Subject: Battery manipulator for glaziers

Hello,

We make site equipment for glazing firms and sell it through tool and hire dealers. Their customers still carry heavy panes by hand. We want a battery-powered mobile manipulator that grips a pane by vacuum, takes it to the opening and holds it there while it is fixed. The operator must be free to stand wherever he can see the pane's edges.

It has to handle 200 kg. Panes stand in racks with their centres as low as 600 mm above the floor, or lie on trestles 850 mm high. An upright pane must reach a height of 2.8 m at its centre, and it must be possible to turn it a quarter turn either way. At the opening the fitters need 40 mm of sideways movement each way without driving, and a final lift slower than 15 mm/s.

The machine must pass an opening 1,200 mm wide and 2,000 mm high without a pane, and weigh less than 600 kg. Floors are up to 15 mm out of true. It must drive and stand, loaded, on 1:12 ramps. It travels between sites lashed to a trailer. Sites are dusty but mostly dry, and one charge should last a shift.

The grip must follow EN 13155: with one vacuum circuit lost it still holds twice the load, and it warns the crew. A power failure must neither drop the pane nor let it sink.

We expect to sell 100 a year at a middle price, so cost matters, though not ahead of safety. We are steel fabricators and machinists. There is no money for press or casting dies, and simple moulds are the most we can pay back.

Regards

## Design

**Reaching both the rack and the high opening**

1. **A telescopic boom on a column.** The boom pin is 1,405 mm above the floor. At 55° and run out, an upright pane's centre is at 1,405 + 1,884 sin 55° + 156 cos 55° + 140 = 3,178 mm. At −40° it is at 453 mm. A vertical mast would also need a reach carriage to get over trestles. A fixed boom of the same reach would always carry the pane 810 mm ahead of the front axle when level. Drawn in by 500 mm, ours carries it at 310 mm, which cuts the tipping moment from 1,590 to 610 N m.

2. **Three wheels.** Four rigid wheels would rock on a floor 15 mm out of true. The single rear wheel drives and steers ±80°.

3. **Feet for high lifts.** Halfway along the wheelbase, the tipping line between a front tyre and the rear wheel is only 162 mm from the centre line. More ballast would not widen that. Four screw-down feet stand 335 mm out at the front and 357 mm at the rear. Vacuum pads of 350 mm, used as feet on the same centres, would reach 75 mm ahead of an upright pane at 2.8 m. Plain 150 mm feet, the front pair 240 mm ahead of the axle, end 25 mm behind that pane. At 25° and run out, the pane pulls 1,962 N × 0.328 m = 644 N m over them, against 1,590 N m over the axle when level. Above 25° the controls are to demand that they are down.

4. **Feet that clear a ramp.** The rear feet reach 395 mm behind the drive wheel, so a 1:12 ramp needs 33 mm of clearance. A screw jack lifts their tail by 90 mm, and their own screws add 17 mm. The front pair swings up 30° about the axle.

**Keeping hold of the glass**

5. **Two pads, four chambers.** Twice 1,962 N in shear, at 75 kPa and an assumed friction of 0.5, needs 1,046 cm². Pads of 350 and 290 mm with one chamber each would leave 625 cm² after losing the larger, a factor of 1.19. An inner lip therefore splits each pad into centre and ring. Losing the largest chamber leaves 1,055 cm².

6. **Grip without power.** Each chamber has its own tank, non-return valve and grip valve, which holds when unpowered. Gauges and a sounder with its own cell warn at −75 kPa.

**Turning the pane**

7. **Rocker and curved link for tilt.** The head swings through 150°. A cylinder acting directly on its 70 mm crank would have a lever of 70 × sin 15° = 18 mm at the ends. At 16 kN that gives 290 N m, but the pane and head ask 477. The linkage gives 640 N m at its weakest.

8. **Indexed pad beam.** It turns ±90° by hand on a spindle, and a sprung pin locks it every 45°.

**Force for each movement**

9. **One 1.5 kW hydraulic pack.** Four electric actuators would each need a motor and a brake. Here valves lock the oil in, and one flow valve gives the creep. At 160 bar:
   - Lift, 50 mm bore: the pane asks 1,962 N × 2.06 m = 4.0 kN m when level, and about 5.3 with the boom's weight. The cylinder gives 31.4 kN × 0.273 m = 8.6. At −40° it gives 5.4 against an estimated 4.4.
   - Telescope, 40/20 mm: weight and pad friction ask about 7 kN; it pulls 15 kN.
   - Side shift, 25/16 mm: 7.3 kN on the bushes × 0.2 = 1.5 kN; it gives 4.6 kN.

10. **Electric travel and steering.** I reckon with 745 kg loaded. A 1:12 ramp asks 745 × 9.81 / 12 = 609 N. The hub motor gives 70 N m / 0.11 m = 636 N continuously, so rolling resistance draws on its 180 N m peak. Scrubbing the tyre asks about 2,450 N × 0.7 × 0.035 m = 60 N m; the steering gives 80.

**Carrying the load to the floor**

11. **Boom.** S355 box tubes of 140 × 100 × 5 and 120 × 80 × 5 mm slide on acetal pads. At the mouth, the pane puts 1,962 N × 1,365 mm / 58,900 mm³ = 45 N/mm² into the inner tube. The lower mouth pad carries 13.3 kN from the pane over 90 × 56 mm, or 2.6 N/mm².

12. **Column.** The lift cylinder pushes up in front of the boom pin, so the boom pulls the column up and back. Leaning the column back keeps that pull close to its foot, and bending stays small.

13. **Front axle.** A 40 mm shaft slides ±50 mm in two bushes and provides the side shift. With all 745 kg shared equally by the front wheels and the axle fully shifted, 3,654 N × 172 mm / 6,283 mm³ = 100 N/mm² at the mouth of a bush. The shift cylinder's screw hole weakens the shaft further in, where I estimate 130 N/mm².

**Making a hundred a year**

- Chassis, column, boom fittings and arms: S355 plate, laser cut and welded, then powder coated. Pin holes are bored or reamed in line after welding, so distortion does not reach the pins.
- Hood and boxes: thin sheet, with simple bends and rolls.
- Boom tubes: sawn box section. The pads are milled to the measured tubes.
- Pins, spacers, hubs and screws: turned, or cut from ground bar.
- Pad covers: spun aluminium. Pad seals: EPDM, moulded onto aluminium plates in two simple moulds.
- Feet: discs of 10 mm plate, tapped for their hubs, with soles cut from 20 mm EPDM sheet and glued on.
- Bought: cylinders, power pack, valves, wheels with brakes, hub motor, two 12 V 80 Ah batteries, vacuum units, bushes, locking bolts and radio.

**Hoses that follow the boom**

- The vacuum hoses and the tilt cylinder's oil hoses rise behind the column, and the telescope's oil runs in pipes on its side. All pass round the boom pin as hoses.
- Four vacuum hoses coil beside the inner tube and take up its 500 mm stroke.
- The drive's leads pass through the hollow kingpin.

**Assembly and service**

1. Weld, machine and coat the frames.
2. Fit tanks, pack, valves, lift cylinder and batteries.
3. Fit the front arm, tail and feet.
4. Fit the axle, wheels, steering fork and ballast.
5. Bolt on the column, then the covers and control boxes.
6. Assemble both booms with the telescope cylinder, and pin them on.
7. Fit the tilt linkage, head and pads, then bleed and test.

Six screws release the hood, which is slotted to pass the lift cylinder. The mouth pads come out from the front.

**Check against the brief**

- 200 kg: the drives meet it. Tipping forward needs an estimated 1.6 times the payload; to be tested. Lifting is to stop at 1.1 times, in firmware that is still to be written.
- Rack at 600 mm: met, down to 453 mm. At that lowest point the pane is 130 mm ahead of the front feet when they are raised for travel; at 600 mm it is 223 mm ahead of them.
- Trestles at 850 mm: met, down to 731 mm. The machine cannot take a pane from a pallet or the floor.
- Centre at 2.8 m: met, 3,178 mm. At a wall that runs straight down to the floor it is met up to about 2,830 mm, where the pane comes level with the ends of the front feet.
- Quarter turn: met, 90° each way between the beam's stops.
- Sideways 40 mm: met with the feet up, 50 mm at the axle. The machine swings about its rear wheel, so the pane also turns by up to 2.6°. Missed above 25° of boom, because the feet are then down. A powered cross slide of ±40 mm between head and spindle must do it there. Its weight goes into the tipping and lift sums, and its weight and depth into the tilt's, which has 640 − 477 = 163 N m to spare.
- Final lift: met, 8.4 mm/s at worst against 15. At −40° the rod's 0.849 mm/s is multiplied by 1,720 / 173.
- Opening: met, 863 mm wide and about 1,720 mm high with the boom at −20°.
- Mass: met at the design figure of 500 kg. The sum of the assemblies is 537 kg, still inside the limit; to be weighed. The changes asked for in this list must together add less than 600 − 537 = 63 kg.
- Floor 15 mm out: missed. Each foot screws 17 mm up from a true floor and 17 mm down from it, but with only the drive wheel 15 mm high the rear feet need 15 × 1,367 / 1,117 = 18 mm, and with a front wheel high too, 25 mm. The feet must get 25 mm each way; their screws, soles and the arms' height have to be worked out. Proof that the feet bear is missed: the screws are not sensed, so on a true floor a foot left screwed up touches only after up to 4.3° of lean. A switch in each foot must prove that it bears before the boom may pass 25°; its place, and its lead past the turning screw and the folding arms, have to be worked out.
- Ramp: standing is met, 2 × 60 N m / 0.15 m = 800 N against 609. Wheel grip when climbing, and tipping when facing downhill, are to be tested.
- Lashing: points provided on both sides; strength to be tested.
- One shift: to be tested. The vacuum pumps alone take up to 30 of 80 Ah in eight hours.
- EN 13155: 2.0 with any one chamber lost, if the assumed friction of 0.5 holds, which is to be tested; but an estimated 1.6 with the beam lying across an upright pane and the small pad's ring lost. That is missed, and would limit this position to 160 kg. The small pad must grow until this position also reaches 2.0; its size, the beam's length and the room under the boom have to be worked out. A crack across the whole large pad leaves about 1.2. The warning is met by the gauges' lights and the sounder.
- Power failure: valves hold both oil and vacuum. Holding time is to be tested.
- Free operator position: met by radio; the handset is still to be chosen.
- Dust: the hood covers the main units; to be tested.
- Price: not costed.

The model that follows does not have the cross slide, the larger pad, the foot switches and the longer foot travel yet. The larger pad, the foot switches and the foot travel hold up its release, since a pane or the machine could fall; the cross slide is still owed to the brief.

design.py (build123d, millimetres) builds the pieces and their assembly, and ends with product, the parts list, where each made piece names the folder of its shop programs. Its other words: bodies: what moves as one, the first standing still; joins: how the copies of a body hold; joints: a tree, each at 0 in the pose drawn; stops: copies that meet at the end of a range; loops: pins that close a linkage; couples: gears, screws, belts and cables; rolls: how it runs on the floor; cables: drawn only; order: each copy with the way it comes from, and how far; show: about six seconds of the product at work; along: threaded on before the wire is fixed; carries: the load of its use; yearly: how many are made in a year; spec: the ratings, loads, sizes and flows of such a product; drives: what moves each axis; tools: tool points with their payload. Part 1 of 6:

FILE: design.py
"""Mobile vacuum glazing robot: three wheels, hydraulic boom, two suction pads, four screw-down feet that lift for travel.

x runs to the rear from the front axle, y across, z up. Boom pieces are drawn in (u, v): u along the boom from its
pin, v square to it. Head pieces are drawn from the tilt pin.
"""
import math
from functools import cache

from build123d import *


# ---------------------------------------------------------------- chassis
FLOOR_Z, FLOOR_T, FLOOR_END = 110, 8, 880
FLOOR_TOP = FLOOR_Z + FLOOR_T
FRAME_T, WALL_T = 8, 6
BODY_FRONT, BODY_HALF, SIDE_T = 180, 300, 3
BODY_INSIDE = BODY_HALF - SIDE_T
CREASE_Z, TUCK = 312, 3  # the side plates lean in below the crease
SIDE_ARCH = [(BODY_FRONT, 326), (470, 475), (793, 547)]
BULKHEAD_X = 672
BODY_REAR = BULKHEAD_X + FRAME_T
FRONT_PORT, REAR_PORT, MID_PORT, PORT_D = (-70, 262), (35, 385), (62, 385), 50  # ways for hoses and cables
KEEL_Y, KEEL_T, KEEL_TOP = 33, 10, 205  # the power pack stands on the keels
LEDGE_X, LEDGE_END, LEDGE_Z, LEDGE_W, LEDGE_H, LEDGE_WALL, LEDGE_R = 292, 736, 142, 80, 50, 3, 6
EAR_X, EAR_L, EAR_W = 274, 75, 66  # lashing point at the ledge's mouth
LEDGE_SCREW_X, MOUTH_SCREW_X, MOUTH_SCREW_RISE = 715, 256, (-14, 18)
NOSE_HALF = 160
NOSE_INSIDE = NOSE_HALF - FRAME_T
NOSE_X, NOSE_BEAM_TOP = -70, 157
NOSE_LINE = [(NOSE_X, 262), (60, 343), (BODY_FRONT, 343)]
NOSE_SCREWS = [(-26, 250), (40, 292)]
TOW_SLOT, TOW_SCREW_Y = (90, 20), (62, 98)
REAR_HALF, REAR_END, REAR_TOP, REAR_BOTTOM, REAR_KNEE = 200, 1272, 440, 272, 1082
REAR_INSIDE = REAR_HALF - FRAME_T
DECK_T, DECK_END = 20, 952
DECK_Z = REAR_TOP - DECK_T
MID_WALL_X = DECK_END - FRAME_T
STEER_DECK_Z, STEER_DECK_T = 294, 12
STEER_DECK_TOP = STEER_DECK_Z + STEER_DECK_T
PANEL_X, PANEL_T, PANEL_WINDOW, PANEL_WINDOW_AT = 757, 3, (160, 70, 20), (135, 505)
LID_T, LID_SCREW_X = 4, 100
BALLAST_X, BALLAST_L, BALLAST_W, BALLAST_H = 1113, 280, 70, 130
BALLAST_Y = REAR_INSIDE - BALLAST_W / 2
BALLAST_BOLT_X, BALLAST_BOLT_Z = 114, 352
POST_X, POST_D, POST_SPIGOT, POST_BORE, POST_TOP, POST_THREAD_L = REAR_END - FRAME_T / 2, 50, 40, 25, 331, 45  # carries both rear feet
POST_TUBE_D, POST_TUBE_WALL, POST_TUBE_Z, POST_BUSH_D, POST_BUSH_L, POST_BUSH_GAP = 70, 8, 222, 55, 40, 2
POST_CAP_D, POST_CAP_T, POST_CAP_SPIGOT, TAIL_LIFT, TAIL_BOSS, POST_SOCKET = 62, 10, 3, 90, (66, 90), POST_SPIGOT + 0.5
GUIDE_Z, GUIDE_SLOT, GUIDE_PLAY, GUIDE_SEAT, GUIDE_L = 319, 20, 0.2, 22.5, 29  # a sleeve on the post runs in the tube's slot
JACK_D, JACK_COLLAR_T, JACK_PLAY, JACK_GRIP, JACK_RELIEF = 18, 6, 0.3, 30, (16.4, 4.15)  # an M20 screw winds the post up and down
CRANK_R, CRANK_HUB_D, CRANK_HUB_H = 63, 32, 16
DECK_PORT = (1245, 96)  # way for the arm switches' lead
SOCKET_AT, SOCKET_D, SOCKET_H, SOCKET_COVER_D = (828, 200), 44, 14, 86
COVER_WEB, TETHER_Z, TETHER_GROOVE = 10, 2, 2  # the tether's loop turns in a groove of the cover

# ---------------------------------------------------------------- hood
COVER_T = 2
HOOD_CENTRE, HOOD_R = (880, -556), 1173  # inside face
HOOD_HALF, HOOD_END, HOOD_LEAN, BEVEL_DROP = 255, 796, 20, 35
HOOD_FRONT = BODY_FRONT + COVER_T
HOOD_SLOT_X, HOOD_SLOT_W, FILLER_X, FILLER_T = 580, 72, 702, 3  # lets the hood off past the lift cylinder
HOOD_SCREWS, SKIRT_SCREW = [(581, 378), (640, 378)], (215, 358)
TAB_T, SKIRT_LUG_W, SKIRT_LUG_L = 6, 16, 34

# ---------------------------------------------------------------- front axle and side shift
TYRE_D, TYRE_W, RIM_D, TREAD_BLOCKS, TRACK = 300, 80, 168, 26, 650
RIM_RIB_H, RIM_RIB_W = 6, 30  # keys the tyre to its rim
AXLE_Z, AXLE_D, AXLE_EDGE, AXLE_THREAD_L = TYRE_D / 2, 40, 0.5, 30
WHEEL_HUB_Y, WHEEL_HUB_L = 280, 68
WHEEL_BEARING_D, WHEEL_BEARING_W = 68, 15  # 6008
AXLE_HALF = WHEEL_HUB_Y + WHEEL_HUB_L - 0.5
AXLE_BOSS_D, AXLE_BOSS_L, AXLE_BUSH_D, AXLE_BUSH_L, JOURNAL_D, BOSS_SHOULDER = 64, 44, 44, 40, 60, 6
AXLE_COLLAR_D, AXLE_COLLAR_L, COLLAR_SEAT = 58, 18, 4  # the set screw's tip stands in a hole of the axle
AXLE_COLLAR_Y = WHEEL_HUB_Y - AXLE_COLLAR_L / 2
ABUTMENT_D, ABUTMENT_L = 48, 2  # touches the 6008's inner ring only
BRAKE_D, BRAKE_Y, BRAKE_L, TORQUE_ROD_D, TORQUE_ROD_AT, TORQUE_ROD_SEAT = 144, 270, 48, 20, (-40, 190), 20
TORQUE_ROD_L, TORQUE_ROD_EDGE = 2 * (BRAKE_Y + TORQUE_ROD_SEAT) - 1, 0.5
BRAKE_PORT, BRAKE_PORT_D = (135, 280), 14  # way for a brake's lead
SHIFT, SHIFT_Z, SHIFT_PIN_Y, SHIFT_SCREW_X = 50, 200, -82, 14
SHIFT_SEAT, SHIFT_SEAT_D, SHIFT_THREAD_L, SHIFT_EYE_T = 4, 22, 25, 16

# ---------------------------------------------------------------- steered drive wheel
DRIVE_X, DRIVE_D, DRIVE_W, DRIVE_HUB_D = 1117, 220, 70, 150
DRIVE_Z = DRIVE_D / 2
FORK_Y, FORK_T, FORK_W, CROWN_Z = 64, 12, 90, 250
STEER = 80
MODULE, GEAR_TEETH, PINION_TEETH, BACKLASH, GEAR_W = 3, 60, 18, 0.25, 16
GEAR_Z, GEAR_SCREW_R = CROWN_Z + FORK_T, 45
PINION_X = DRIVE_X - MODULE * (GEAR_TEETH + PINION_TEETH) / 2
PINION_HUB_D, PINION_L, MOTOR_SHAFT_D, KEY_W, KEY_TOP = 36, 30, 14, 5, 9.3  # DIN 6885 keyway
STEER_MOTOR_D, STEER_MOTOR_SCREW = 62, 33
KINGPIN_D, KINGPIN_BORE, KINGPIN_NECK, KINGPIN_SPIGOT, KINGPIN_TOP, KINGPIN_BEVEL = 40, 26, 50, 44, 378, 4
SEAT_FIT, SHAFT_SEAL_DEPTH = 0.03, 8.3  # the bearings' seats are tight by SEAT_FIT
TAPER_D, TAPER_T, TAPER_CUP = 68, 19, 14.5  # 32008
LOWER_BEARING_Z, UPPER_BEARING_Z = 310, 343  # backs of the cups
HOUSING_D, HOUSING_FLANGE, HOUSING_FLANGE_T, HOUSING_TOP, HOUSING_SCREW_R = 84, 130, 12, 362, 53
HOUSING_Z = STEER_DECK_Z - HOUSING_FLANGE_T
GUARD_X, GUARD_H, GUARD_HALF, GUARD_TAB, CROWN_D = (960, 1224), 38, 104, 24, 176

# ---------------------------------------------------------------- suction pads and feet (z from the lip)
PAD_D, SMALL_PAD_D = 350, 290
PAD_PLATE_Z, PAD_PLATE_T, PAD_PLATE_INSET, PAD_COVER_INSET, PAD_COVER_R = 30, 10, 9, 23, 10
RIM_SCREWS, RIM_SCREW_INSET = 8, 15
PAD_HUB_Z = PAD_PLATE_Z + PAD_PLATE_T
PAD_HUB_D, PAD_HUB_T, PAD_BOSS_D, PAD_BOSS_TOP, PAD_SCREW_R = 116, 18, 70, 68, 47
PAD_COVER_TOP = PAD_HUB_Z + PAD_HUB_T + COVER_T
PAD_WEB_T, PAD_BUTTONS, PAD_BUTTON_INSET, PAD_BUTTON_Z = 4, 6, 32, 4  # the buttons end inside the lip
PAD_LUG_Z, PAD_LUG_D, PAD_LUG_INSET = 6, 44, 86  # the pane settles on these lugs
INNER_LIP_INSET, INNER_LIP_TIP, INNER_LIP_ROOT = 54, 3, 8  # parts the centre chamber from the ring chamber
PORT_THREAD, PORT_PITCH, PORT_WAY_D, RING_PORT_INSET, FITTING_H = 9.73, 0.907, 14, 43, 26  # G1/8
STUD_D, STUD_PITCH, STUD_Z, STUD_L = 20, 2.5, 42, 110
HANDWHEEL_Z, HANDWHEEL_D, HANDWHEEL_H, HANDWHEEL_BOSS, HANDWHEEL_STEP, NUT_SINK = 116, 120, 22, 60, 2, 6
CAP_NUT_D, CAP_NUT_H, CAP_NUT_DEPTH, CAP_NUT_GRIP = 52, 36, 27, 20
ARM_T, ARM_W, ARM_EYE = 25, 50, 78
FOOT_LIFT, FOOT_DROP = 17, 17  # the screws' travel from where the soles touch a true floor
FOOT_D, FOOT_PLATE_T, SOLE_T = 150, 10, 20  # the sole is thicker than the screw's travel down
FOOT_HUB_Z = SOLE_T + FOOT_PLATE_T
ARM_Z = FOOT_HUB_Z + PAD_BOSS_TOP - PAD_HUB_Z + FOOT_LIFT
ARM_TOP = ARM_Z + ARM_T
THRUST_WASHER, SWIVEL_D, SWIVEL_DEPTH = (32, 18, 1.5), 36, 14.5  # the screw's head turns in the foot's hub
FRONT_FOOT, LEG_W, LEG_KNEE, FLIP = (-240, 335), 45, -165, 30  # the front feet swing up about the axle
HANGER_T, HANGER_R, HANGER_BASE, HANGER_BOLTS, HANGER_LOCK_R, LOCK_LOBE = 20, 44, (-110, 45), (-90, 30), 110, 48
HANGER_Y, LEG_Y = NOSE_HALF + BOSS_SHOULDER + 0.3, NOSE_HALF + 1 + LEG_W / 2
REAR_PIVOT, REAR_ARM_L, ARM_OUT, ARM_IN = (1300, 182), 187, 69, -43
ARM_SLEEVE_D, ARM_HUB_D, ARM_LOCK_R, ARM_LOBE, ARM_FLAG_L = 30, 70, 48, 34, 70
ARM_SEAT_D, ARM_SEAT_T, ARM_FIT, ARM_PLAY = 44, 23, 0.1, 0.3  # the tail bar is bored and faced to this thickness at its pivots
ARM_SLEEVE_L = ARM_SEAT_T + ARM_PLAY
LOCK_D, LOCK_PITCH, LOCK_PIN_D, LOCK_TRAVEL, LOCK_THREAD, LOCK_PLAY = 24, 1.5, 16, 16, 24, 0.5  # the feet's locking bolts
SWITCH_D, SWITCH_L, SWITCH_GAP, SWITCH_REACH, SWITCH_Z = 12, 50, 2, 35, 13  # M12 proximity switches sense the feet
SWITCH_CLAMP, SWITCH_SCREWS, SHELF_L, TAIL_SWITCH_R = (38, 16, 24), 26, 54, 44

# ---------------------------------------------------------------- column and boxes
BOOM_PIN = (1250, 1405)
COLUMN_DEPTH, COLUMN_HALF, COLUMN_T, KINK_Z, UPPER_LEAN, LOWER_LEAN = 112, 47, 6, 890, 32, 11
FOOT_X, FOOT_L, FOOT_W, FOOT_T, FOOT_BOLT_PITCH = 860, 180, 220, 15, (60, 164)
PIVOT_TUBE_D, PIVOT_TUBE_L, BOOM_PIN_D, BOOM_BUSH_D = 64, 95, 35, 39
COLUMN_CLAMP_Z = (925, 1250)
BOX_X, BOX_Y, BOX_Z, BOX_L, BOX_D, BOX_H = 810, 62, 630, 220, 146, 238
BOX_FLANGE, BOX_SCREW_EDGE, BOX_MOUNT_Z, BOX_MOUNT_X = 18, 10, (690, 825), 36
BOX_GLANDS, GLAND_D, GLAND_H, GLAND_THREAD, CLINCH_HOLE = [(36, 100), (184, 100)], 40, 46, 14, 6.4
AERIAL_D, AERIAL_L = 10, 45
BOX_UNIT_X, BOX_UNIT_Y, BOX_UNIT_PITCH, GRIP_VALVE_Y, GRIP_VALVE_H = (88, 132), 95, 50, (40, 110), 84
CELL_X, ARMING_X, ALARM_Y, ALARM_PITCH, ALARM_BASE = 36, (170, 198), 35, 30, 6  # the sounder's cell and the switches that arm it
CELL, ARMING_SWITCH = (26.5, 48.5, 17.5), (22, 44, 36)  # 9 V block, IEC 6LR61 size
METER_X, METER_Z, METER_CUTOUT = 47, 185, (84, 38)
STOP_AT = (45, 45)
SOUNDER_AT, BUTTON_HOLE = (118, 95), 22.3
BOARD_L, BOARD_W, BOARD_T, BOARD_EDGE, BOARD_Z, STANDOFF_L = 160, 100, 1.6, 5, 122, 12
BOARD_PLUGS = {"supply": (-60, -41), "pumps": (-37, -41), "relays": (-13, -41), "valves": (36, -41), "sensors": (52, 22), "stop": (-58, 41),
               "radio stop": (-41, 41), "radio": (-19, 41), "traction": (2, 41), "alarm": (17.5, 41), "vacuum": (48, 41)}

# ---------------------------------------------------------------- boom (u, v)
BOOM_ANGLE, BOOM_LOW, BOOM_HIGH = 12, -40, 55
BOOM_V, OUTER_H, OUTER_W, INNER_H, INNER_W, TUBE_WALL, TUBE_R = 232, 140, 100, 120, 80, 5, 10
OUTER_U, INNER_U = (-70, 740), (30, 1115)
OUTER_TOP, OUTER_BOTTOM = BOOM_V + OUTER_H / 2, BOOM_V - OUTER_H / 2
COLLAR_T, COLLAR_RIM, GUSSET_L, GUSSET_H, GUSSET_Y = 15, 12, 60, 15, 28
TAIL_R, CAP_T, HEEL_R, HEEL_FRONT, HEEL_T = 80, 3, 58, 110, 8
KEEPER_AT, KEEPER_TURN, KEEPER_BOLT = (45, 32), -10, (65, 75)
LIFT_PIN, LIFT_FOOT, LUG_T, LUG_R, LUG_BASE = (265, 72), (450, 165), 10, 30, (164, 312, 205)
EYE_AT, EYE_R, EYE_BASE, EYE_Y = (182, 352), 32, (135, 275), 30
WEAR_L, WEAR_W, WEAR_T, FRONT_WEAR_U, REAR_WEAR_U = 90, 56, 4.5, 695, 78
PEG_D, PEG_PITCH, PEG_RISE, PEG_FIT = 20, 44, 4.5, 0.03
WEAR_FLANGE, WEAR_FLANGE_T, WEAR_SCREW_Z, WEAR_SCREW_PITCH, MOUTH_T = 21, 5, 15.5, 36, 3
GREASE_U, WIRE_PEG_U, REEL, REEL_V, REEL_PITCH = 105, 135, (48, 54, 50), 193, 30
BOOM_CLAMP_U, BOOM_CLAMP_V = (10, 250, 680), 262
TELE_V, TELE_PIN_U, TELE_IN, TELE_OUT, SADDLE_U = 135, 50, 120, 380, 650
BIG_PIN_D, PIN_D, PIN_PLAY, END_PLAY = 25, 20, 0.3, 0.4
PIN_FIT, LEAD_IN = 0.04, 0.5  # the pins are ground f7
HOLDER_L, HOLDER_W, HOLDER_T, HOLDER_PITCH, HOLDER_OUT, SLOT_DEPTH, SLOT_PLAY, PIN_TAIL = 36, 20, 3, 24, 10, 3.5, 0.2, 3
HOLDER_WAYS = {"boom": 20, "lift": 105, "foot": 0, "rocker": 100, "tilt": 160}  # where each pin's holder lies
PIN_CAP_D, BOOM_CAP_D, PIN_CAP_T = 36, 48, 6

# ---------------------------------------------------------------- cylinders (from the rear pin, along the rod)
LIFT_BORE, LIFT_ROD, LIFT_TUBE, LIFT_BARREL, LIFT_PISTON_AT, LIFT_PISTON_L = 50, 32, 60, 665, 365, 40
LIFT_COLLAR_D, LIFT_COLLAR_L, LIFT_EXTENSION, LIFT_NECK = 42, 44, 360, 45
LOAD_PORT, LOAD_THREAD, LOAD_PITCH, VALVE_HALF = (285, 50), 13.16, 1.337, 22  # G1/4
FLAT_AT, FLAT_L, LIFT_FLATS, TELE_FLATS = 62, 20, 27, 17  # for a spanner
TELE_BORE, TELE_ROD, TELE_TUBE, TELE_BARREL, TELE_BASE, TELE_PISTON_L = 40, 20, 50, 640, 42, 32
TELE_COLLAR_D, TELE_COLLAR_L, TELE_EXTENSION, TELE_NECK = 36, 50, 280, 40
TELE_BANJO, BANJO_D, BANJO_L, TELE_BLEED_X = (575, -14, -39), 10, 8, 466
TILT_BORE, TILT_ROD, TILT_TUBE, TILT_BARREL, TILT_BASE, TILT_PISTON_L = 40, 18, 50, (-68, 212), -56, 28
ROD_EYE_D, BIG_EYE_D, ROD_EYE_W = 36, 42, 20

# ---------------------------------------------------------------- nose of the boom (u, v) and head (x, z)
TILT_PIN, ROCKER_PIN, ROCKER_KNEE, ROCKER_TIP = (1504, 156), (1280, TELE_V), (1332, 305), (1312, 390)
TRUNNION, TIE_AT, CHEEK_CLAMP = (877, 363), (1334, 181), (1225, 262)
TILT_DOWN, TILT_UP = -5, 145
CHEEK_Y, CHEEK_T, CHEEK_R = INNER_W / 2, 8, 38
CHEEK_LINE = [(1226, 340), (1200, 402), (1075, 402), (1040, 352), (925, 345)]
CHEEK_BELLY = [(885, 270), (1040, 270), (1040, 182), (1190, 168), (1233, 102)]
ROCKER_Y, ROCKER_T, ROCKER_EYE, LINK_W, ARCH_Y, ARCH_T = 10.5, 10, 50, 42, 21, 12
TRUNNION_SEAT, TRUNNION_HALF = CHEEK_Y - 0.5, CHEEK_Y + ROCKER_T + END_PLAY  # ends of a trunnion's journal
TRUNNION_THREAD, TRUNNION_PITCH, TRUNNION_DEPTH, TRUNNION_HEAD, TRUNNION_KEY, TRUNNION_RELIEF = 16, 1.5, 16, 8, 10, (13.8, 2.65)
CRANK_PIN, ARCH_KNEE, ARCH_SLOPE, ARCH_TIE = (-70, 0), (40, 150), 44, (130, 197)
HEAD_W, HEAD_R, HEAD_BOTTOM, HEAD_SHOULDER, HEAD_FRONT, TOE_FRONT, TOE_TOP, HORN = 40, 34, -86, -100, -190, -228, -61, (-42, 60)
SPINDLE_X, INDEX_R, INDEX_STEP, INDEX_PIN_D, INDEX_TRAVEL, PAD_TURN = -140, 72, 45, 8, 8, 90
SPINDLE_SHOULDER, SPINDLE_TOP, SPINDLE_THREAD, SPINDLE_PITCH, CROSS_PIN_D, CROSS_PIN_L, CROSS_PIN_Z = 1.7, 21, 20, 1.5, 4, 28, 15.5
FLUTE, FLUTE_W, FLUTE_DEPTH = [(-168, -43), (-90, -43)], 20, 2.5
HEAD_SCREW, ARCH_SCREW = (-46, -39), (-24, 82)
PAD_X, PAD_DROP = (-294, 49), 176
BEAM_T, BEAM_W, BEAM_DISC, BEAM_STOP_R, DOWEL_D = 20, 60, 170, 100, 12
BEAM_Z = PAD_BOSS_TOP - PAD_DROP
CHAIN_WIRE, CHAIN_PITCH, CHAIN_W, CHAIN_LUG_H = 6, 24, 22, 26  # DIN 5685-A
CHAIN_START, CHAIN_SPACER, CHAIN_SEAT, CHAIN_SEAT_D, NOSE_LINKS, HEAD_LINKS = (1478, 132), 10, 2, 19, 25, 7

# ---------------------------------------------------------------- units under the hood
BATTERY_AT, BATTERY, TERMINAL_X, TERMINAL_Y = (340, 195), (260, 170, 210), 100, 128
TRAY_Y, TRAY, TRAY_ROD_X = 217, (302, 134, 6), 141
TRAY_TOP = FLOOR_TOP + BATTERY[2] + TRAY[2]
PUMP_AT, PUMP_PITCH, DRIVER_AT, DRIVER_PITCH, UNIT_FOOT_T = (408, 215), 110, (275, 208), 110, 4.5
TANK_X, TANK_Y, TANK_D, TANK_L, TANK_PITCH = (530, 614), 165, 76, 190, 210
PACK_D, PACK_BOLT_Y = 110, 41
PACK_Z = KEEL_TOP + PACK_D / 2
MANIFOLD_AT, MANIFOLD_PITCH, MANIFOLD_DEPTH = (-165, 372), 184, 56
CONTACTOR_AT, FUSE_AT, ISOLATOR_AT, SWITCH_PITCH = (110, 375), (220, 375), (255, 495), 70

# ---------------------------------------------------------------- standard fasteners: head diameter or flats, height, key
BUTTON_HEAD = {3: (5.7, 1.65, 2), 5: (9.5, 2.75, 3), 6: (10.5, 3.3, 4), 8: (14, 4.4, 5)}
SOCKET_HEAD = {5: (8.5, 5, 4), 6: (10, 6, 5), 8: (13, 8, 6), 10: (16, 10, 8)}
HEX_HEAD = {12: (18, 7.5), 16: (24, 10), 20: (30, 12.5)}
LOCK_NUT = {8: (13, 6.8, 9.2), 12: (18, 10.8, 14.4)}  # flats, height of the thread and of the insert
WASHER = {8: (21, 8.4, 4), 16: (30, 17, 3), 20: (37, 21, 3)}  # outside, bore, thickness: DIN 7349 and ISO 7089
SUNK_D, SUNK_H = 17.92, 4.96  # ISO 10642 M8
CLEAR = {3: 3.4, 5: 5.5, 6: 6.6, 8: 9, 10: 11, 12: 13.5, 16: 17.5, 20: 21}

BASE = (Align.CENTER, Align.CENTER, Align.MIN)
TOP = (Align.CENTER, Align.CENTER, Align.MAX)
CUT = Mode.SUBTRACT


# ================================================================ worked-out places
def sin(degrees):
    return math.sin(math.radians(degrees))


def cos(degrees):
    return math.cos(math.radians(degrees))


def tan(degrees):
    return math.tan(math.radians(degrees))


def heading(a, b):
    return math.degrees(math.atan2(b[1] - a[1], b[0] - a[0]))


def polar(start, length, angle):
    return start[0] + length * cos(angle), start[1] + length * sin(angle)


def from_boom(point, angle=BOOM_ANGLE):
    """(x, z) of a point (u, v) of the boom."""
    return polar(polar(BOOM_PIN, point[0], 180 - angle), point[1], 90 - angle)


TILT_AT = from_boom(TILT_PIN)


def from_tilt_pin(point):
    x, z = from_boom(point)
    return x - TILT_AT[0], z - TILT_AT[1]


def column_x(z):
    """The column's centre line at a height."""
    kink = BOOM_PIN[0] - (BOOM_PIN[1] - KINK_Z) * tan(UPPER_LEAN)
    return kink + (z - KINK_Z) * tan(UPPER_LEAN if z > KINK_Z else LOWER_LEAN)


def body_inside(z):
    """Half the width between the side plates."""
    return BODY_INSIDE - max(CREASE_Z - z, 0) * tan(TUCK)


def hood_z(x, bevels=0):
    """The hood's inside height: on top, or (bevels = 1) at the lower edge of its bevel."""
    cx, cz = polar(HOOD_CENTRE, bevels * BEVEL_DROP, HOOD_LEAN - 90)
    return cz + math.sqrt(HOOD_R**2 - (x - cx) ** 2)


def lift_length(angle):
    return math.dist(LIFT_FOOT, from_boom(LIFT_PIN, angle))


def rocker_tip(tilt):
    """Where arch, rocker and rod meet when the head is tilted."""
    pivot, tip = from_tilt_pin(ROCKER_PIN), from_tilt_pin(ROCKER_TIP)
    arch, rocker = math.dist(CRANK_PIN, tip), math.dist(pivot, tip)
    crank = polar((0, 0), math.hypot(*CRANK_PIN), heading((0, 0), CRANK_PIN) - tilt)
    span = math.dist(crank, pivot)
    return polar(crank, arch, heading(crank, pivot) + math.degrees(math.acos((arch**2 + span**2 - rocker**2) / (2 * arch * span))))


def tilt_length(tilt):
    return math.dist(from_tilt_pin(TRUNNION), rocker_tip(tilt))


LIFT_L, TILT_L = lift_length(BOOM_ANGLE), tilt_length(0)
LIFT_IN, LIFT_OUT = LIFT_L - lift_length(BOOM_LOW), lift_length(BOOM_HIGH) - LIFT_L
TILT_IN, TILT_OUT = TILT_L - tilt_length(TILT_UP), tilt_length(TILT_DOWN) - TILT_L
LIFT_ROD_END = LIFT_L - LIFT_NECK - LIFT_EXTENSION - LIFT_COLLAR_L
TELE_ROD_END = ROCKER_PIN[0] - TELE_PIN_U - TELE_NECK - TELE_EXTENSION - TELE_COLLAR_L
CHAIN_END = (TELE_PIN_U + TELE_ROD_END + TELE_COLLAR_L / 2, TELE_V)
CHAIN_LUGS = [HORN, (HEAD_FRONT + 12, 0)]
COLUMN_FOOT_Z = REAR_TOP + FOOT_T
BOX_MOUNTS = [(column_x(z) + side * BOX_MOUNT_X, z) for z in BOX_MOUNT_Z for side in (-1, 1)]
FOOT_BOLTS = [(FOOT_X + i * FOOT_BOLT_PITCH[0], side * FOOT_BOLT_PITCH[1] / 2) for i in (-1, 0, 1) for side in (-1, 1)]
ARM_BOLTS = [(x, side * (HANGER_Y + HANGER_T / 2)) for side in (-1, 1) for x in HANGER_BOLTS]
HANGER_LOCKS = [polar((0, AXLE_Z), HANGER_LOCK_R, angle) for angle in (FLIP, 0)]  # feet down, feet up
TIE_X = ((AXLE_Z - FLOOR_Z) - (AXLE_Z - ARM_TOP) * cos(FLIP)) / sin(FLIP)  # this edge meets the floor plate when the feet are up
REST_AT = (TIE_X + ARM_W - 15, 0)
TAIL_ROOT = (POST_X, 0)
TAIL_WAY = heading(REAR_PIVOT, TAIL_ROOT)
ARM_LOCK = polar(REAR_PIVOT, ARM_LOCK_R, TAIL_WAY)
STOP_SWING = math.degrees(math.asin((ARM_W + DOWEL_D) / 2 / ARM_LOCK_R))
ARM_STOP_WAYS = (TAIL_WAY - ARM_OUT - STOP_SWING, TAIL_WAY - ARM_IN + STOP_SWING)
ARM_STOPS = [polar((0, 0), ARM_LOCK_R, angle) for angle in ARM_STOP_WAYS]
ARM_SWITCH = polar(polar(REAR_PIVOT, ARM_LOCK_R, TAIL_WAY - STOP_SWING), DOWEL_D / 2 + SWITCH_GAP + SWITCH_REACH, TAIL_WAY)
ARM_SWITCH_SCREWS = [polar(ARM_SWITCH, SWITCH_SCREWS / 2, TAIL_WAY + turn) for turn in (-90, 90)]
TAIL_SWITCH = (POST_X - TAIL_SWITCH_R, (GUIDE_SLOT - GUIDE_PLAY) / 2 + SWITCH_GAP + SWITCH_REACH)
FRONT_SWITCH_Y = HANGER_Y + HANGER_T - LOCK_THREAD - LOCK_TRAVEL - SWITCH_GAP - SWITCH_REACH
POST_TUBE_TOP = REAR_TOP - POST_CAP_T + POST_CAP_SPIGOT
POST_SEAT_L = 2 * (POST_BUSH_L + POST_BUSH_GAP)
POST_SLOT = (GUIDE_Z - POST_TUBE_Z + GUIDE_PLAY / 2, GUIDE_Z - POST_TUBE_Z + TAIL_LIFT - GUIDE_PLAY / 2)
JACK_Z = REAR_TOP - POST_CAP_T - THRUST_WASHER[2] - JACK_PLAY  # top of the jack screw's collar
CRANK_Z = REAR_TOP + THRUST_WASHER[2]
MOUTH_SCREWS = [at for side in (-1, 1) for along in (-WEAR_SCREW_PITCH / 2, WEAR_SCREW_PITCH / 2)
                for at in ((side * (OUTER_H / 2 - TUBE_WALL - WEAR_T + WEAR_SCREW_Z), along), (along, side * (OUTER_W / 2 - TUBE_WALL - WEAR_T + WEAR_SCREW_Z)))]
ARCH_HOLDER_WAYS = [2 * heading(ARCH_KNEE, end) - ARCH_SLOPE + turn for end, turn in ((from_tilt_pin(ROCKER_TIP), 180), (CRANK_PIN, 0))]
TRAY_RODS = [(BATTERY_AT[0] + i * TRAY_ROD_X, side * TRAY_Y) for side in (-1, 1) for i in (-1, 1)]
TANK_SCREWS = [(x, side * TANK_Y + i * TANK_PITCH / 2) for side in (-1, 1) for x in TANK_X for i in (-1, 1)]
TOW_SCREWS = [(side * y, 0) for side in (-1, 1) for y in TOW_SCREW_Y]
LID_SCREWS = [(BALLAST_X + i * LID_SCREW_X, side * BALLAST_Y) for side in (-1, 1) for i in (-1, 1)]
BALLAST_BOLTS = [(BALLAST_X + i * BALLAST_BOLT_X, BALLAST_BOLT_Z) for i in (-1, 1)]
HOUSING_SCREWS = [polar((DRIVE_X, 0), HOUSING_SCREW_R, 45 + 90 * i) for i in range(4)]
MOTOR_SCREWS = [(PINION_X + i * STEER_MOTOR_SCREW, j * STEER_MOTOR_SCREW) for i in (-1, 1) for j in (-1, 1)]
GUARD_SCREWS = [(x, side * (GUARD_HALF + GUARD_TAB - 9)) for x in (GUARD_X[0] + 30, GUARD_X[1] - 30) for side in (-1, 1)]
GEAR_SCREWS = [polar((0, 0), GEAR_SCREW_R, 45 + 90 * i) for i in range(4)]
PAD_SCREWS = [polar((0, 0), PAD_SCREW_R, 45 + 90 * i) for i in range(4)]
PAD_PORT = (0, PAD_SCREW_R)  # of the centre chamber
BOX_LID_SCREWS = [(x, BOX_H / 2 + i * (BOX_H / 2 - 14)) for x in (BOX_SCREW_EDGE, BOX_L - BOX_SCREW_EDGE) for i in (-1, 0, 1)]
BOX_UNITS = {-1: [(x, y) for y in GRIP_VALVE_Y for x in BOX_UNIT_X], 1: [(x, BOX_UNIT_Y) for x in BOX_UNIT_X]}
BOX_UNIT_SCREWS = {side: [(x, y + i * BOX_UNIT_PITCH / 2) for x, y in units for i in (-1, 1)] for side, units in BOX_UNITS.items()}
ALARM_SCREWS = [(x, ALARM_Y + i * ALARM_PITCH / 2) for x in (CELL_X, *ARMING_X) for i in (-1, 1)]
BOARD_HOLES = [(i * (BOARD_L / 2 - BOARD_EDGE), j * (BOARD_W / 2 - BOARD_EDGE)) for i in (-1, 1) for j in (-1, 1)]
BEAM_STOPS = [polar((0, 0), BEAM_STOP_R, side * (PAD_TURN + math.degrees(math.asin((HEAD_W + DOWEL_D) / 2 / BEAM_STOP_R)))) for side in (-1, 1)]


# ================================================================ sketching aids
def spread(centre, pitch):
    """Two screw places side by side."""
    return [(centre[0] + i * pitch / 2, centre[1]) for i in (-1, 1)]


def mirrored(points):
    """A whole outline from the half whose first coordinate is positive."""
    return [*points, *((-a, b) for a, b in points[::-1])]


def lengthwise(points):
    """A whole outline from the half whose second coordinate is positive."""
    return [*points, *((a, -b) for a, b in points[::-1])]


def holes(d, *points):
    with Locations(*points):
        Circle(d / 2, mode=CUT)


def disc(d, *points):
    with Locations(*points):
        Circle(d / 2)


def bar(a, b, width):
    with Locations(((a[0] + b[0]) / 2, (a[1] + b[1]) / 2)):
        SlotCenterToCenter(math.dist(a, b), width, rotation=heading(a, b))


def tangent(point, centre, radius, side):
    """Where a line from the point touches the circle; side 1 is anticlockwise round the circle."""
    return polar(centre, radius, heading(centre, point) + side * math.degrees(math.acos(radius / math.dist(point, centre))))


def corners(sketch, radius, *points):
    fillet([sketch.vertices().sort_by_distance((*p, 0))[0] for p in points], radius)


def parallel(points, distance):
    """A polyline moved to its left."""
    ways = [heading(a, b) for a, b in zip(points, points[1:])]
    turns = [(b - a + 180) % 360 - 180 for a, b in zip([ways[0], *ways], [*ways, ways[-1]])]
    return [polar(p, distance / cos(turn / 2), way + turn / 2 + 90) for p, way, turn in zip(points, [ways[0], *ways], turns)]


def folded(points, thickness, radius, plane=Plane.XY):
    """The section of a bent sheet that lies to the left of a polyline."""
    other = parallel(points, thickness)
    with BuildSketch(plane) as section:
        Polygon(*points, *other[::-1], align=None)
        for a, b, c, d in zip(points, points[1:], points[2:], other[1:]):
            left = sin(heading(b, c) - heading(a, b)) > 0
            corners(section, radius + thickness * left, b)
            corners(section, radius + thickness * (not left), d)
    return section.sketch


def profile(*points):
    """Half the section of a turned piece, as (radius, z)."""
    with BuildSketch(Plane.XZ) as section:
        Polygon(*points, align=None)
    return section.sketch


def round_bar(d, start, end, mode=Mode.ADD):
    """A cylinder from one point to another."""
    way = Vector(end) - Vector(start)
    with Locations(Location(Plane(origin=start, z_dir=way))):
        Cylinder(d / 2, way.length, align=BASE, mode=mode)


def block(low, high, mode=Mode.ADD):
    with Locations((Vector(low) + Vector(high)) / 2):
        Box(*(abs(b - a) for a, b in zip(low, high)), mode=mode)


def drilled(d, mouth, way, depth):
    """A blind hole, with the drill's point."""
    with Locations(Location(Plane(origin=mouth, z_dir=way))):
        Cylinder(d / 2, depth, align=BASE, mode=CUT)
        with Locations((0, 0, depth)):
            Cone(d / 2, 0, d / 2 / tan(59), align=BASE, mode=CUT)


def tapped(d, mouth, way, depth):
    """A blind threaded hole, with the point of its tap drill."""
    core = d - {5: 0.8, 6: 1, 8: 1.2, 10: 1.5, 12: 1.8, 20: 2.5}[d]
    drilled(core, mouth, way, depth + 2.5 * (d - core))
    round_bar(d, mouth, Vector(mouth) + Vector(way) * depth, CUT)


def rims(part):
    return part.edges().filter_by(GeomType.CIRCLE)


def ring_groove(root, z, width):
    with BuildPart(mode=Mode.PRIVATE) as room:
        revolve(profile((root / 2, z), (root, z), (root, z + width), (root / 2, z + width)), Axis.Z)
    return room.part


def lead_in(part, *sizes):
    """Chamfers both mouths of the holes of those diameters."""
    chamfer([edge for edge in rims(part) if any(abs(2 * edge.radius - d) < 0.005 for d in sizes)], LEAD_IN)


def holder_screws(at, d, way):
    """The two screws of the holder of a pin at that place."""
    return [polar(polar(at, d / 2 + HOLDER_OUT, way), HOLDER_PITCH / 2, way + turn) for turn in (-90, 90)]


def ledge_seat(side):
    """On the ledge's centre line, square to the leaning side plate."""
    return Pos(0, side * (body_inside(LEDGE_Z) + SIDE_T / cos(TUCK)), LEDGE_Z) * Rot(-side * TUCK, 0, 0) * Pos(0, side * LEDGE_W / 2)


def mouth_screws(side):
    """The screws in the side plate at the ledge's mouth, facing outward."""
    return [ledge_seat(side) * Pos(MOUTH_SCREW_X, -side * LEDGE_W / 2, z) * Rot(-side * 90, 0, 0) for z in MOUTH_SCREW_RISE]


def gear_outline(teeth):
    """Involute teeth, 20 degrees, with a tooth on +x."""
    pitch = MODULE * teeth / 2
    base, tip, root = pitch * cos(20), pitch + MODULE, pitch - 1.25 * MODULE

    def half(r):
        roll = math.acos(min(base / r, 1))
        return math.degrees((math.pi * MODULE / 2 - BACKLASH) / (2 * pitch) + tan(20) - math.radians(20) - math.tan(roll) + roll)

    low = max(base, root)
    radii = [low + (tip - low) * i / 5 for i in range(6)]
    with BuildSketch(mode=Mode.PRIVATE) as tooth:
        with BuildLine():
            flanks = [Spline(*(polar((0, 0), r, side * half(r)) for r in radii)) for side in (-1, 1)]
            ThreePointArc(flanks[0] @ 1, (tip, 0), flanks[1] @ 1)
            Polyline(flanks[0] @ 0, *(polar((0, 0), root - 1, side * half(low)) for side in (-1, 1)), flanks[1] @ 0)
        make_face()
    with BuildSketch() as outline:
        Circle(root)
        with PolarLocations(0, teeth):
            add(tooth.sketch)
    return outline.sketch


# ================================================================ chassis weldment
def make_floor():
    half = body_inside(FLOOR_Z) - 0.05
    with BuildPart() as floor:
        with BuildSketch():
            Polygon(*lengthwise([(NOSE_X, NOSE_HALF), (BODY_FRONT, NOSE_HALF), (BODY_FRONT, half), (BODY_REAR, half),
                                 (BODY_REAR, REAR_HALF), (FLOOR_END, REAR_HALF)]), align=None)
            holes(8, *TRAY_RODS)
            holes(6, *TANK_SCREWS)
        extrude(amount=FLOOR_T)
    return floor.part


def make_near_side():
    """Side plate with an arched top and a crease."""
    line = [(-BODY_INSIDE, REAR_TOP + 120), (-BODY_INSIDE, CREASE_Z), (-body_inside(FLOOR_Z), FLOOR_Z)]
    with BuildPart() as side:
        extrude(folded(line[::-1], SIDE_T, 4, Plane.YZ), amount=HOOD_END, dir=(1, 0, 0))
        with BuildSketch(Plane.XZ):
            with BuildLine():
                ThreePointArc(*SIDE_ARCH)
                Polyline(SIDE_ARCH[2], (BODY_REAR, FLOOR_Z), (BODY_FRONT, FLOOR_Z), SIDE_ARCH[0])
            make_face()
            holes(CLEAR[6], *HOOD_SCREWS)
        extrude(amount=BODY_HALF + 1, mode=Mode.INTERSECT)
        with Locations(*mouth_screws(-1)):
            Cylinder(2.5, 3 * SIDE_T, mode=CUT)
    return side.part


def make_far_side():
    with BuildPart() as side:
        add(mirror(make_near_side(), about=Plane.XZ, mode=Mode.PRIVATE))
    return side.part


def bulkhead_outline(top):
    return mirrored([(body_inside(FLOOR_TOP) - 0.05, FLOOR_TOP), (BODY_INSIDE - 0.05, CREASE_Z), (BODY_INSIDE - 0.05, top)])


def make_front_bulkhead():
    with BuildPart() as wall:
        with BuildSketch():
            Polygon(*bulkhead_outline(SIDE_ARCH[0][1]), align=None)
            holes(PORT_D, FRONT_PORT)
        extrude(amount=WALL_T)
    return wall.part


def make_rear_bulkhead():
    with BuildPart() as wall:
        with BuildSketch():
            Polygon(*bulkhead_outline(DECK_Z), align=None)
            holes(PORT_D, REAR_PORT)
            holes(CLEAR[10], *spread((0, PACK_Z), 2 * PACK_BOLT_Y))
            holes(8, *spread(MANIFOLD_AT, MANIFOLD_PITCH))
            holes(5, *spread(CONTACTOR_AT, SWITCH_PITCH), *spread(FUSE_AT, SWITCH_PITCH))
        extrude(amount=FRAME_T)
    return wall.part


def make_keel():
    """One of the two beams that take the lift cylinder's foot."""
    front, low = BODY_FRONT + WALL_T, KEEL_TOP - 30
    with BuildPart() as keel:
        with BuildSketch():
            Polygon((front, FLOOR_TOP), (BULKHEAD_X, FLOOR_TOP), (BULKHEAD_X, KEEL_TOP), (LIFT_FOOT[0] - 60, KEEL_TOP), (front, low), align=None)
            holes(BIG_PIN_D, LIFT_FOOT)
            holes(5, *holder_screws(LIFT_FOOT, BIG_PIN_D, HOLDER_WAYS["foot"]))
        extrude(amount=KEEL_T)
        lead_in(keel, BIG_PIN_D)
    return keel.part


def make_ledge():
    with BuildPart() as ledge:
        with BuildSketch(Plane.YZ):
            RectangleRounded(LEDGE_W, LEDGE_H, LEDGE_R)
            RectangleRounded(LEDGE_W - 2 * LEDGE_WALL, LEDGE_H - 2 * LEDGE_WALL, LEDGE_R - LEDGE_WALL, mode=CUT)
        extrude(amount=LEDGE_END - LEDGE_X)
        round_bar(5, (LEDGE_SCREW_X - LEDGE_X, 0, 0), (LEDGE_SCREW_X - LEDGE_X, 0, LEDGE_H), CUT)
    return ledge.part


def make_ledge_cap():
    with BuildPart() as cap:
        with BuildSketch():
            RectangleRounded(LEDGE_W - 2, LEDGE_H - 2, LEDGE_R - 1)
        extrude(amount=LEDGE_WALL)
    return cap.part


def make_ledge_ear():
    with BuildPart() as ear:
        with BuildSketch() as outline:
            with Locations((EAR_L / 2 - 20, 0)):
                Rectangle(EAR_L, EAR_W)
            fillet(outline.vertices().group_by(Axis.X)[0], 20)
            holes(CLEAR[12], (0, 0))
        extrude(amount=WALL_T)
    return ear.part


def make_nose_side():
    with BuildPart() as side:
        with BuildSketch():
            Polygon((NOSE_X, FLOOR_TOP), (BODY_FRONT, FLOOR_TOP), *NOSE_LINE[::-1], align=None)
            holes(AXLE_BUSH_D + 1, (0, AXLE_Z))
            holes(CLEAR[6], *NOSE_SCREWS)
            holes(CLEAR[8], *spread((0, SHIFT_Z), 2 * SHIFT_SCREW_X))
            holes(TORQUE_ROD_D + 0.6, TORQUE_ROD_AT)
            holes(LOCK_PIN_D + LOCK_PLAY, *HANGER_LOCKS)
            holes(BRAKE_PORT_D, BRAKE_PORT)
        extrude(amount=FRAME_T)
    return side.part


def make_switch_shelf():
    """Holds a switch end on to a front locking pin; y = 0 is the nose side's inner face."""
    with BuildPart() as shelf:
        with BuildSketch() as outline:
            Rectangle(SWITCH_CLAMP[0] + 2, SHELF_L, align=(Align.CENTER, Align.MIN))
            fillet(outline.vertices().group_by(Axis.Y)[-1], 4)
            holes(5, *spread((0, NOSE_INSIDE - FRONT_SWITCH_Y), SWITCH_SCREWS))
        extrude(amount=WALL_T)
    return shelf.part


def make_nose_beam():
    with BuildPart() as beam:
        with BuildSketch():
            Rectangle(2 * NOSE_INSIDE, NOSE_BEAM_TOP - FLOOR_TOP)
            RectangleRounded(*TOW_SLOT, 4, mode=CUT)
            holes(5, *TOW_SCREWS)
        extrude(amount=FRAME_T)
    return beam.part


def make_axle_boss():
    """Holds the axle's bush; the front outrigger swings on its outside."""
    with BuildPart() as boss:
        Cylinder(JOURNAL_D / 2, AXLE_BOSS_L, align=BASE)
        Cylinder(AXLE_BOSS_D / 2, BOSS_SHOULDER, align=BASE)
        Hole(AXLE_BUSH_D / 2)
        chamfer(rims(boss).group_by(Axis.Z)[-1], 1)
    return boss.part


def rear_side(socket):
    with BuildPart() as side:
        with BuildSketch():
            Polygon((BODY_REAR, FLOOR_TOP), (FLOOR_END, FLOOR_TOP), (REAR_KNEE, REAR_BOTTOM), (REAR_END, REAR_BOTTOM), (REAR_END, REAR_TOP),
                    (DECK_END, REAR_TOP), (DECK_END, DECK_Z), (BODY_REAR, DECK_Z), align=None)
            holes(CLEAR[8], *BALLAST_BOLTS)
            if socket:
                holes(SOCKET_D + 0.5, SOCKET_AT)
                holes(5, *spread(SOCKET_AT, SOCKET_D + 16))
        extrude(amount=FRAME_T)
    return side.part


def make_near_rear_side():
    return rear_side(socket=True)


def make_far_rear_side():
    return rear_side(socket=False)


def make_column_deck():
    wing, half = PANEL_X + PANEL_T, BODY_INSIDE - 0.05
    with BuildPart() as deck:
        with BuildSketch():
            Polygon(*lengthwise([(BULKHEAD_X, half), (wing, half), (wing, REAR_HALF), (DECK_END, REAR_HALF)]), align=None)
            holes(16, *FOOT_BOLTS)
        extrude(amount=DECK_T)
    return deck.part


def make_mid_wall():
    with BuildPart() as wall:
        with BuildSketch():
            Polygon(*mirrored([(REAR_INSIDE, STEER_DECK_TOP), (REAR_INSIDE, DECK_Z)]), align=None)
            holes(PORT_D, MID_PORT)
        extrude(amount=FRAME_T)
    return wall.part


def make_steering_deck():
    with BuildPart() as deck:
        with BuildSketch():
            Polygon(*lengthwise([(MID_WALL_X, REAR_INSIDE), (REAR_END - FRAME_T, REAR_INSIDE)]), align=None)
            holes(HOUSING_D + 0.3, (DRIVE_X, 0))
            holes(STEER_MOTOR_D + 0.3, (PINION_X, 0))
            holes(CLEAR[10], *HOUSING_SCREWS)
            holes(6, *MOTOR_SCREWS, *GUARD_SCREWS)
            holes(5, *spread(TAIL_SWITCH, SWITCH_SCREWS))
            holes(BRAKE_PORT_D, DECK_PORT)
            holes(POST_TUBE_D + 0.4, TAIL_ROOT)
        extrude(amount=STEER_DECK_T)
    return deck.part


def make_rear_wall():
    """One on each side of the post tube."""
    with BuildPart() as wall:
        with BuildSketch():
            Rectangle(REAR_INSIDE - POST_TUBE_D / 2, REAR_TOP - REAR_BOTTOM)
        extrude(amount=FRAME_T)
    return wall.part


def make_post_tube():
    """Bored for the post's bushes after welding. Its slot faces into the rear box, keeps the tail from turning and ends its travel."""
    with BuildPart() as tube:
        Cylinder(POST_TUBE_D / 2, POST_TUBE_TOP - POST_TUBE_Z, align=BASE)
        Hole(POST_TUBE_D / 2 - POST_TUBE_WALL)
        Cylinder(POST_BUSH_D / 2, POST_SEAT_L, align=BASE, mode=CUT)
        chamfer(rims(tube).group_by(Axis.Z)[0].sort_by(SortBy.RADIUS)[0], LEAD_IN)
        with BuildSketch(Plane.YZ):
            bar(*((0, z) for z in POST_SLOT), GUIDE_SLOT)
        extrude(amount=-POST_TUBE_D, mode=CUT)
    return tube.part


def make_post_cap():
    """Closes the post tube, and takes the jack screw's thrust both ways."""
    with BuildPart() as cap:
        Cylinder(POST_TUBE_D / 2 - POST_TUBE_WALL - 0.2, POST_CAP_T, align=TOP)
        Cylinder(POST_CAP_D / 2, POST_CAP_T - POST_CAP_SPIGOT, align=TOP)
        chamfer(rims(cap).group_by(Axis.Z)[0] + rims(cap).group_by(Axis.Z)[-1], LEAD_IN)
        Hole((JACK_D + 0.5) / 2)
    return cap.part


def post_blank(stock):
    """z is the height above the floor. stock: left for grinding."""
    with BuildPart() as post:
        round_bar(POST_SPIGOT, (0, 0, ARM_TOP), (0, 0, ARM_TOP + ARM_T))
        round_bar(POST_D + (2 * stock or -PIN_FIT), (0, 0, ARM_TOP + ARM_T), (0, 0, POST_TOP))
        chamfer(rims(post).group_by(Axis.Z)[0] + rims(post).group_by(Axis.Z)[-1], 1)
    return post.part

def make_tail_post():
    """Ground and greased to run in two lined bushes, and tapped for the jack screw, which draws it up along its own axis."""
    with BuildPart() as post:
        add(post_blank(0))
        drilled(POST_BORE, (0, 0, ARM_TOP), (0, 0, 1), POST_TOP - POST_THREAD_L - ARM_TOP)
        round_bar(STUD_D, (0, 0, ARM_TOP), (0, 0, POST_TOP), CUT)
        round_bar(GUIDE_SLOT, (-GUIDE_SEAT, 0, GUIDE_Z), (-POST_D, 0, GUIDE_Z), CUT)
        round_bar(10, (0, 0, GUIDE_Z), (-POST_D, 0, GUIDE_Z), CUT)
    return post.part


def make_guide_sleeve():
    return sleeve(GUIDE_SLOT - GUIDE_PLAY, 10.5, GUIDE_L)


JACK_THREAD_L, JACK_TOP = JACK_Z - JACK_COLLAR_T - POST_TOP + JACK_GRIP, CRANK_Z + CRANK_HUB_H - JACK_Z


def jack_blank():
    with BuildPart() as screw:
        Cylinder(THRUST_WASHER[0] / 2, JACK_COLLAR_T, align=TOP)
        Cylinder(STUD_D / 2, JACK_COLLAR_T + JACK_THREAD_L, align=TOP)
        Cylinder((JACK_D - PIN_FIT) / 2, JACK_TOP, align=BASE)
        chamfer(rims(screw).group_by(Axis.Z)[0], 1.5)
        chamfer(rims(screw).group_by(Axis.Z)[-1], 1)
    return screw.part


def make_jack_screw():
    """Its greased thread rises 2.5 degrees and locks itself, so the tail stays wherever it is left. 36 turns at 30 N on the crank lift it."""
    root, width = JACK_RELIEF
    with BuildPart() as screw:
        add(jack_blank())
        add(ring_groove(root, -JACK_COLLAR_T - width, width), mode=CUT)
        round_bar(CROSS_PIN_D, (0, -JACK_D, JACK_TOP - CRANK_HUB_H / 2), (0, JACK_D, JACK_TOP - CRANK_HUB_H / 2), CUT)
    return screw.part


def tail_outline():
    with BuildSketch() as outline:
        for side in (-1, 1):
            pivot, ear = ((x, side * y) for x, y in (REAR_PIVOT, ARM_SWITCH))
            bar(pivot, TAIL_ROOT, ARM_W)
            disc(ARM_HUB_D, pivot)
            with Locations(ear):
                RectangleRounded(SWITCH_CLAMP[1] + 8, SWITCH_CLAMP[0] + 2, 5, rotation=side * TAIL_WAY)
        with Locations(TAIL_ROOT):
            RectangleRounded(*TAIL_BOSS, 12)
    return outline.sketch


def make_tail_bar():
    """Carries the two rear arms, their plungers and their switches."""
    with BuildPart() as tail:
        extrude(tail_outline(), amount=ARM_T)
        with Locations(TAIL_ROOT):
            Hole(POST_SOCKET / 2)
        for side in (-1, 1):
            pivot, lock, *screws = ((x, side * y) for x, y in (REAR_PIVOT, ARM_LOCK, *ARM_SWITCH_SCREWS))
            with Locations((*pivot, ARM_T)):
                CounterBoreHole(ARM_SLEEVE_D / 2, ARM_SEAT_D / 2, ARM_T - ARM_SEAT_T)
            with Locations(lock):
                Hole(LOCK_D / 2)
            for screw in screws:
                tapped(5, (*screw, ARM_T), (0, 0, -1), 10)
    return tail.part


def filler_angle():
    return heading((FILLER_X, hood_z(FILLER_X)), (HOOD_END, hood_z(HOOD_END)))


def make_back_panel():
    """Closes the hood's room; hoses and cables leave through its windows."""
    tongue = hood_z(FILLER_X) + COVER_T - FILLER_T + (PANEL_X - FILLER_X) * tan(filler_angle())
    top, half = hood_z(PANEL_X) - 3, BODY_INSIDE - 0.05
    with BuildPart() as panel:
        with BuildSketch():
            Polygon(*mirrored([(half, REAR_TOP), (half, hood_z(PANEL_X, 1) - 4), (HOOD_HALF - 2, top), (30, top), (30, tongue)]), align=None)
            with Locations(PANEL_WINDOW_AT, (-PANEL_WINDOW_AT[0], PANEL_WINDOW_AT[1])):
                RectangleRounded(*PANEL_WINDOW, mode=CUT)
            holes(26, ISOLATOR_AT)
            holes(CLEAR[5], *((ISOLATOR_AT[0], ISOLATOR_AT[1] + i * 24) for i in (-1, 1)))
        extrude(amount=PANEL_T)
    return panel.part


def make_hood_filler():
    with BuildPart() as filler:
        with BuildSketch():
            RectangleRounded(HOOD_END - FILLER_X, HOOD_SLOT_W - 3, 3, align=(Align.MIN, Align.CENTER))
        extrude(amount=FILLER_T)
    return filler.part


def make_rear_lid():
    with BuildPart() as lid:
        with BuildSketch() as outline:
            Polygon(*lengthwise([(DECK_END + 1, REAR_INSIDE - 1), (REAR_END - FRAME_T - 1, REAR_INSIDE - 1)]), align=None)
            fillet(outline.vertices(), 4)
            holes(CLEAR[6], *LID_SCREWS)
            holes(POST_TUBE_D + 6, TAIL_ROOT)
        extrude(amount=LID_T)
    return lid.part


def make_ballast():
    with BuildPart() as ballast:
        Box(BALLAST_L, BALLAST_W, BALLAST_H, align=BASE)
        for i in (-1, 1):
            tapped(8, (i * BALLAST_BOLT_X, -BALLAST_W / 2, BALLAST_BOLT_Z - STEER_DECK_TOP), (0, 1, 0), 20)
            tapped(6, (i * LID_SCREW_X, 0, BALLAST_H), (0, 0, -1), 12)
    return ballast.part


def socket_cover(groove):
    r = SOCKET_COVER_D / 2
    with BuildPart() as cover:
        revolve(profile((4, 0), (r, 0), (r, 14), (r - 3, 17), (r - 9, 17), (r - 16, COVER_WEB), (4, COVER_WEB)), Axis.Z)
        chamfer(rims(cover).group_by(Axis.Z)[0].sort_by(SortBy.RADIUS)[-1], 1)
        if groove:
            add(ring_groove(SOCKET_COVER_D - 2 * TETHER_GROOVE, TETHER_Z, TETHER_GROOVE), mode=CUT)
    return cover.part


def make_socket_cover():
    """Dished brass cover of the charging socket; its screw is fast in it, so it is turned off by hand."""
    return socket_cover(groove=True)


def make_battery_tray():
    """Clamps a battery down and carries a vacuum pump and an electric unit."""
    with BuildPart() as tray:
        with BuildSketch():
            RectangleRounded(*TRAY[:2], 8)
            holes(CLEAR[8], *spread((0, 0), 2 * TRAY_ROD_X))
            for (x, y), pitch in ((PUMP_AT, PUMP_PITCH), (DRIVER_AT, DRIVER_PITCH)):
                holes(5, *spread((x - BATTERY_AT[0], y - TRAY_Y), pitch))
        extrude(amount=TRAY[2])
    return tray.part


# ================================================================ hood and nose cover
def make_hood_top():
    def at(x, out=0):
        return polar(HOOD_CENTRE, HOOD_R + out, heading(HOOD_CENTRE, (x, hood_z(x))))

    stations = (HOOD_FRONT + 1.2, HOOD_SLOT_X, HOOD_END)
    normal = Vector(HOOD_SLOT_X - HOOD_CENTRE[0], 0, hood_z(HOOD_SLOT_X) - HOOD_CENTRE[1])
    with BuildPart() as top:
        with BuildSketch(Plane.XZ):
            with BuildLine():
                for out in (0, COVER_T):
                    ThreePointArc(*(at(x, out) for x in stations))
                for x in stations[::2]:
                    Line(at(x), at(x, COVER_T))
            make_face()
        extrude(amount=HOOD_HALF, both=True)
        with BuildSketch(Plane((HOOD_SLOT_X, 0, hood_z(HOOD_SLOT_X)), (normal.Z, 0, -normal.X), normal)):
            bar((0, 0), (300, 0), HOOD_SLOT_W)
        extrude(amount=60, both=True, mode=CUT)
    return top.part


def make_near_bevel():
    """A strip rolled about a slanted axis, so that it meets the top in a mitre."""
    width = BODY_INSIDE - HOOD_HALF
    up = Vector(-sin(HOOD_LEAN), 0, cos(HOOD_LEAN))
    slope = (Vector(0, -width, 0) - up * BEVEL_DROP).normalized()
    along = Vector(cos(HOOD_LEAN), 0, sin(HOOD_LEAN))
    outward = slope.cross(along)
    radius = HOOD_R / -slope.Y
    crown = Vector(HOOD_CENTRE[0], -HOOD_HALF, HOOD_CENTRE[1]) + up * HOOD_R
    with BuildPart() as core:
        with Locations(Location(Plane(crown - outward * radius, -outward, slope))):
            Cylinder(radius, 300)
        block((HOOD_FRONT + 1.3, -BODY_INSIDE, 0), (HOOD_END, -HOOD_HALF - 0.02, 700), Mode.INTERSECT)
    with BuildPart() as bevel:
        thicken(core.faces().filter_by(GeomType.CYLINDER)[0], amount=COVER_T)
    return bevel.part


def make_far_bevel():
    with BuildPart() as bevel:
        add(mirror(make_near_bevel(), about=Plane.XZ, mode=Mode.PRIVATE))
    return bevel.part


def make_hood_skirt():
    with BuildPart() as skirt:
        with BuildSketch():
            with BuildLine():
                upper = ThreePointArc(*((x, hood_z(x, 1) - 0.05) for x in (HOOD_FRONT, SIDE_ARCH[1][0], HOOD_END)))
                lower = ThreePointArc(*((x + 2, z + 2) for x, z in SIDE_ARCH))
                Line(upper @ 0, lower @ 0)
                Line(upper @ 1, lower @ 1)
            make_face()
            holes(CLEAR[6], SKIRT_SCREW)
        extrude(amount=SIDE_T)
    return skirt.part


def make_hood_front():
    with BuildPart() as front:
        with BuildSketch():
            Polygon(*mirrored([(BODY_HALF, SIDE_ARCH[0][1] + 1.5), (BODY_HALF, hood_z(HOOD_FRONT, 1)), (HOOD_HALF + 1, hood_z(HOOD_FRONT) + 2.5)]), align=None)
        extrude(amount=COVER_T)
    return front.part
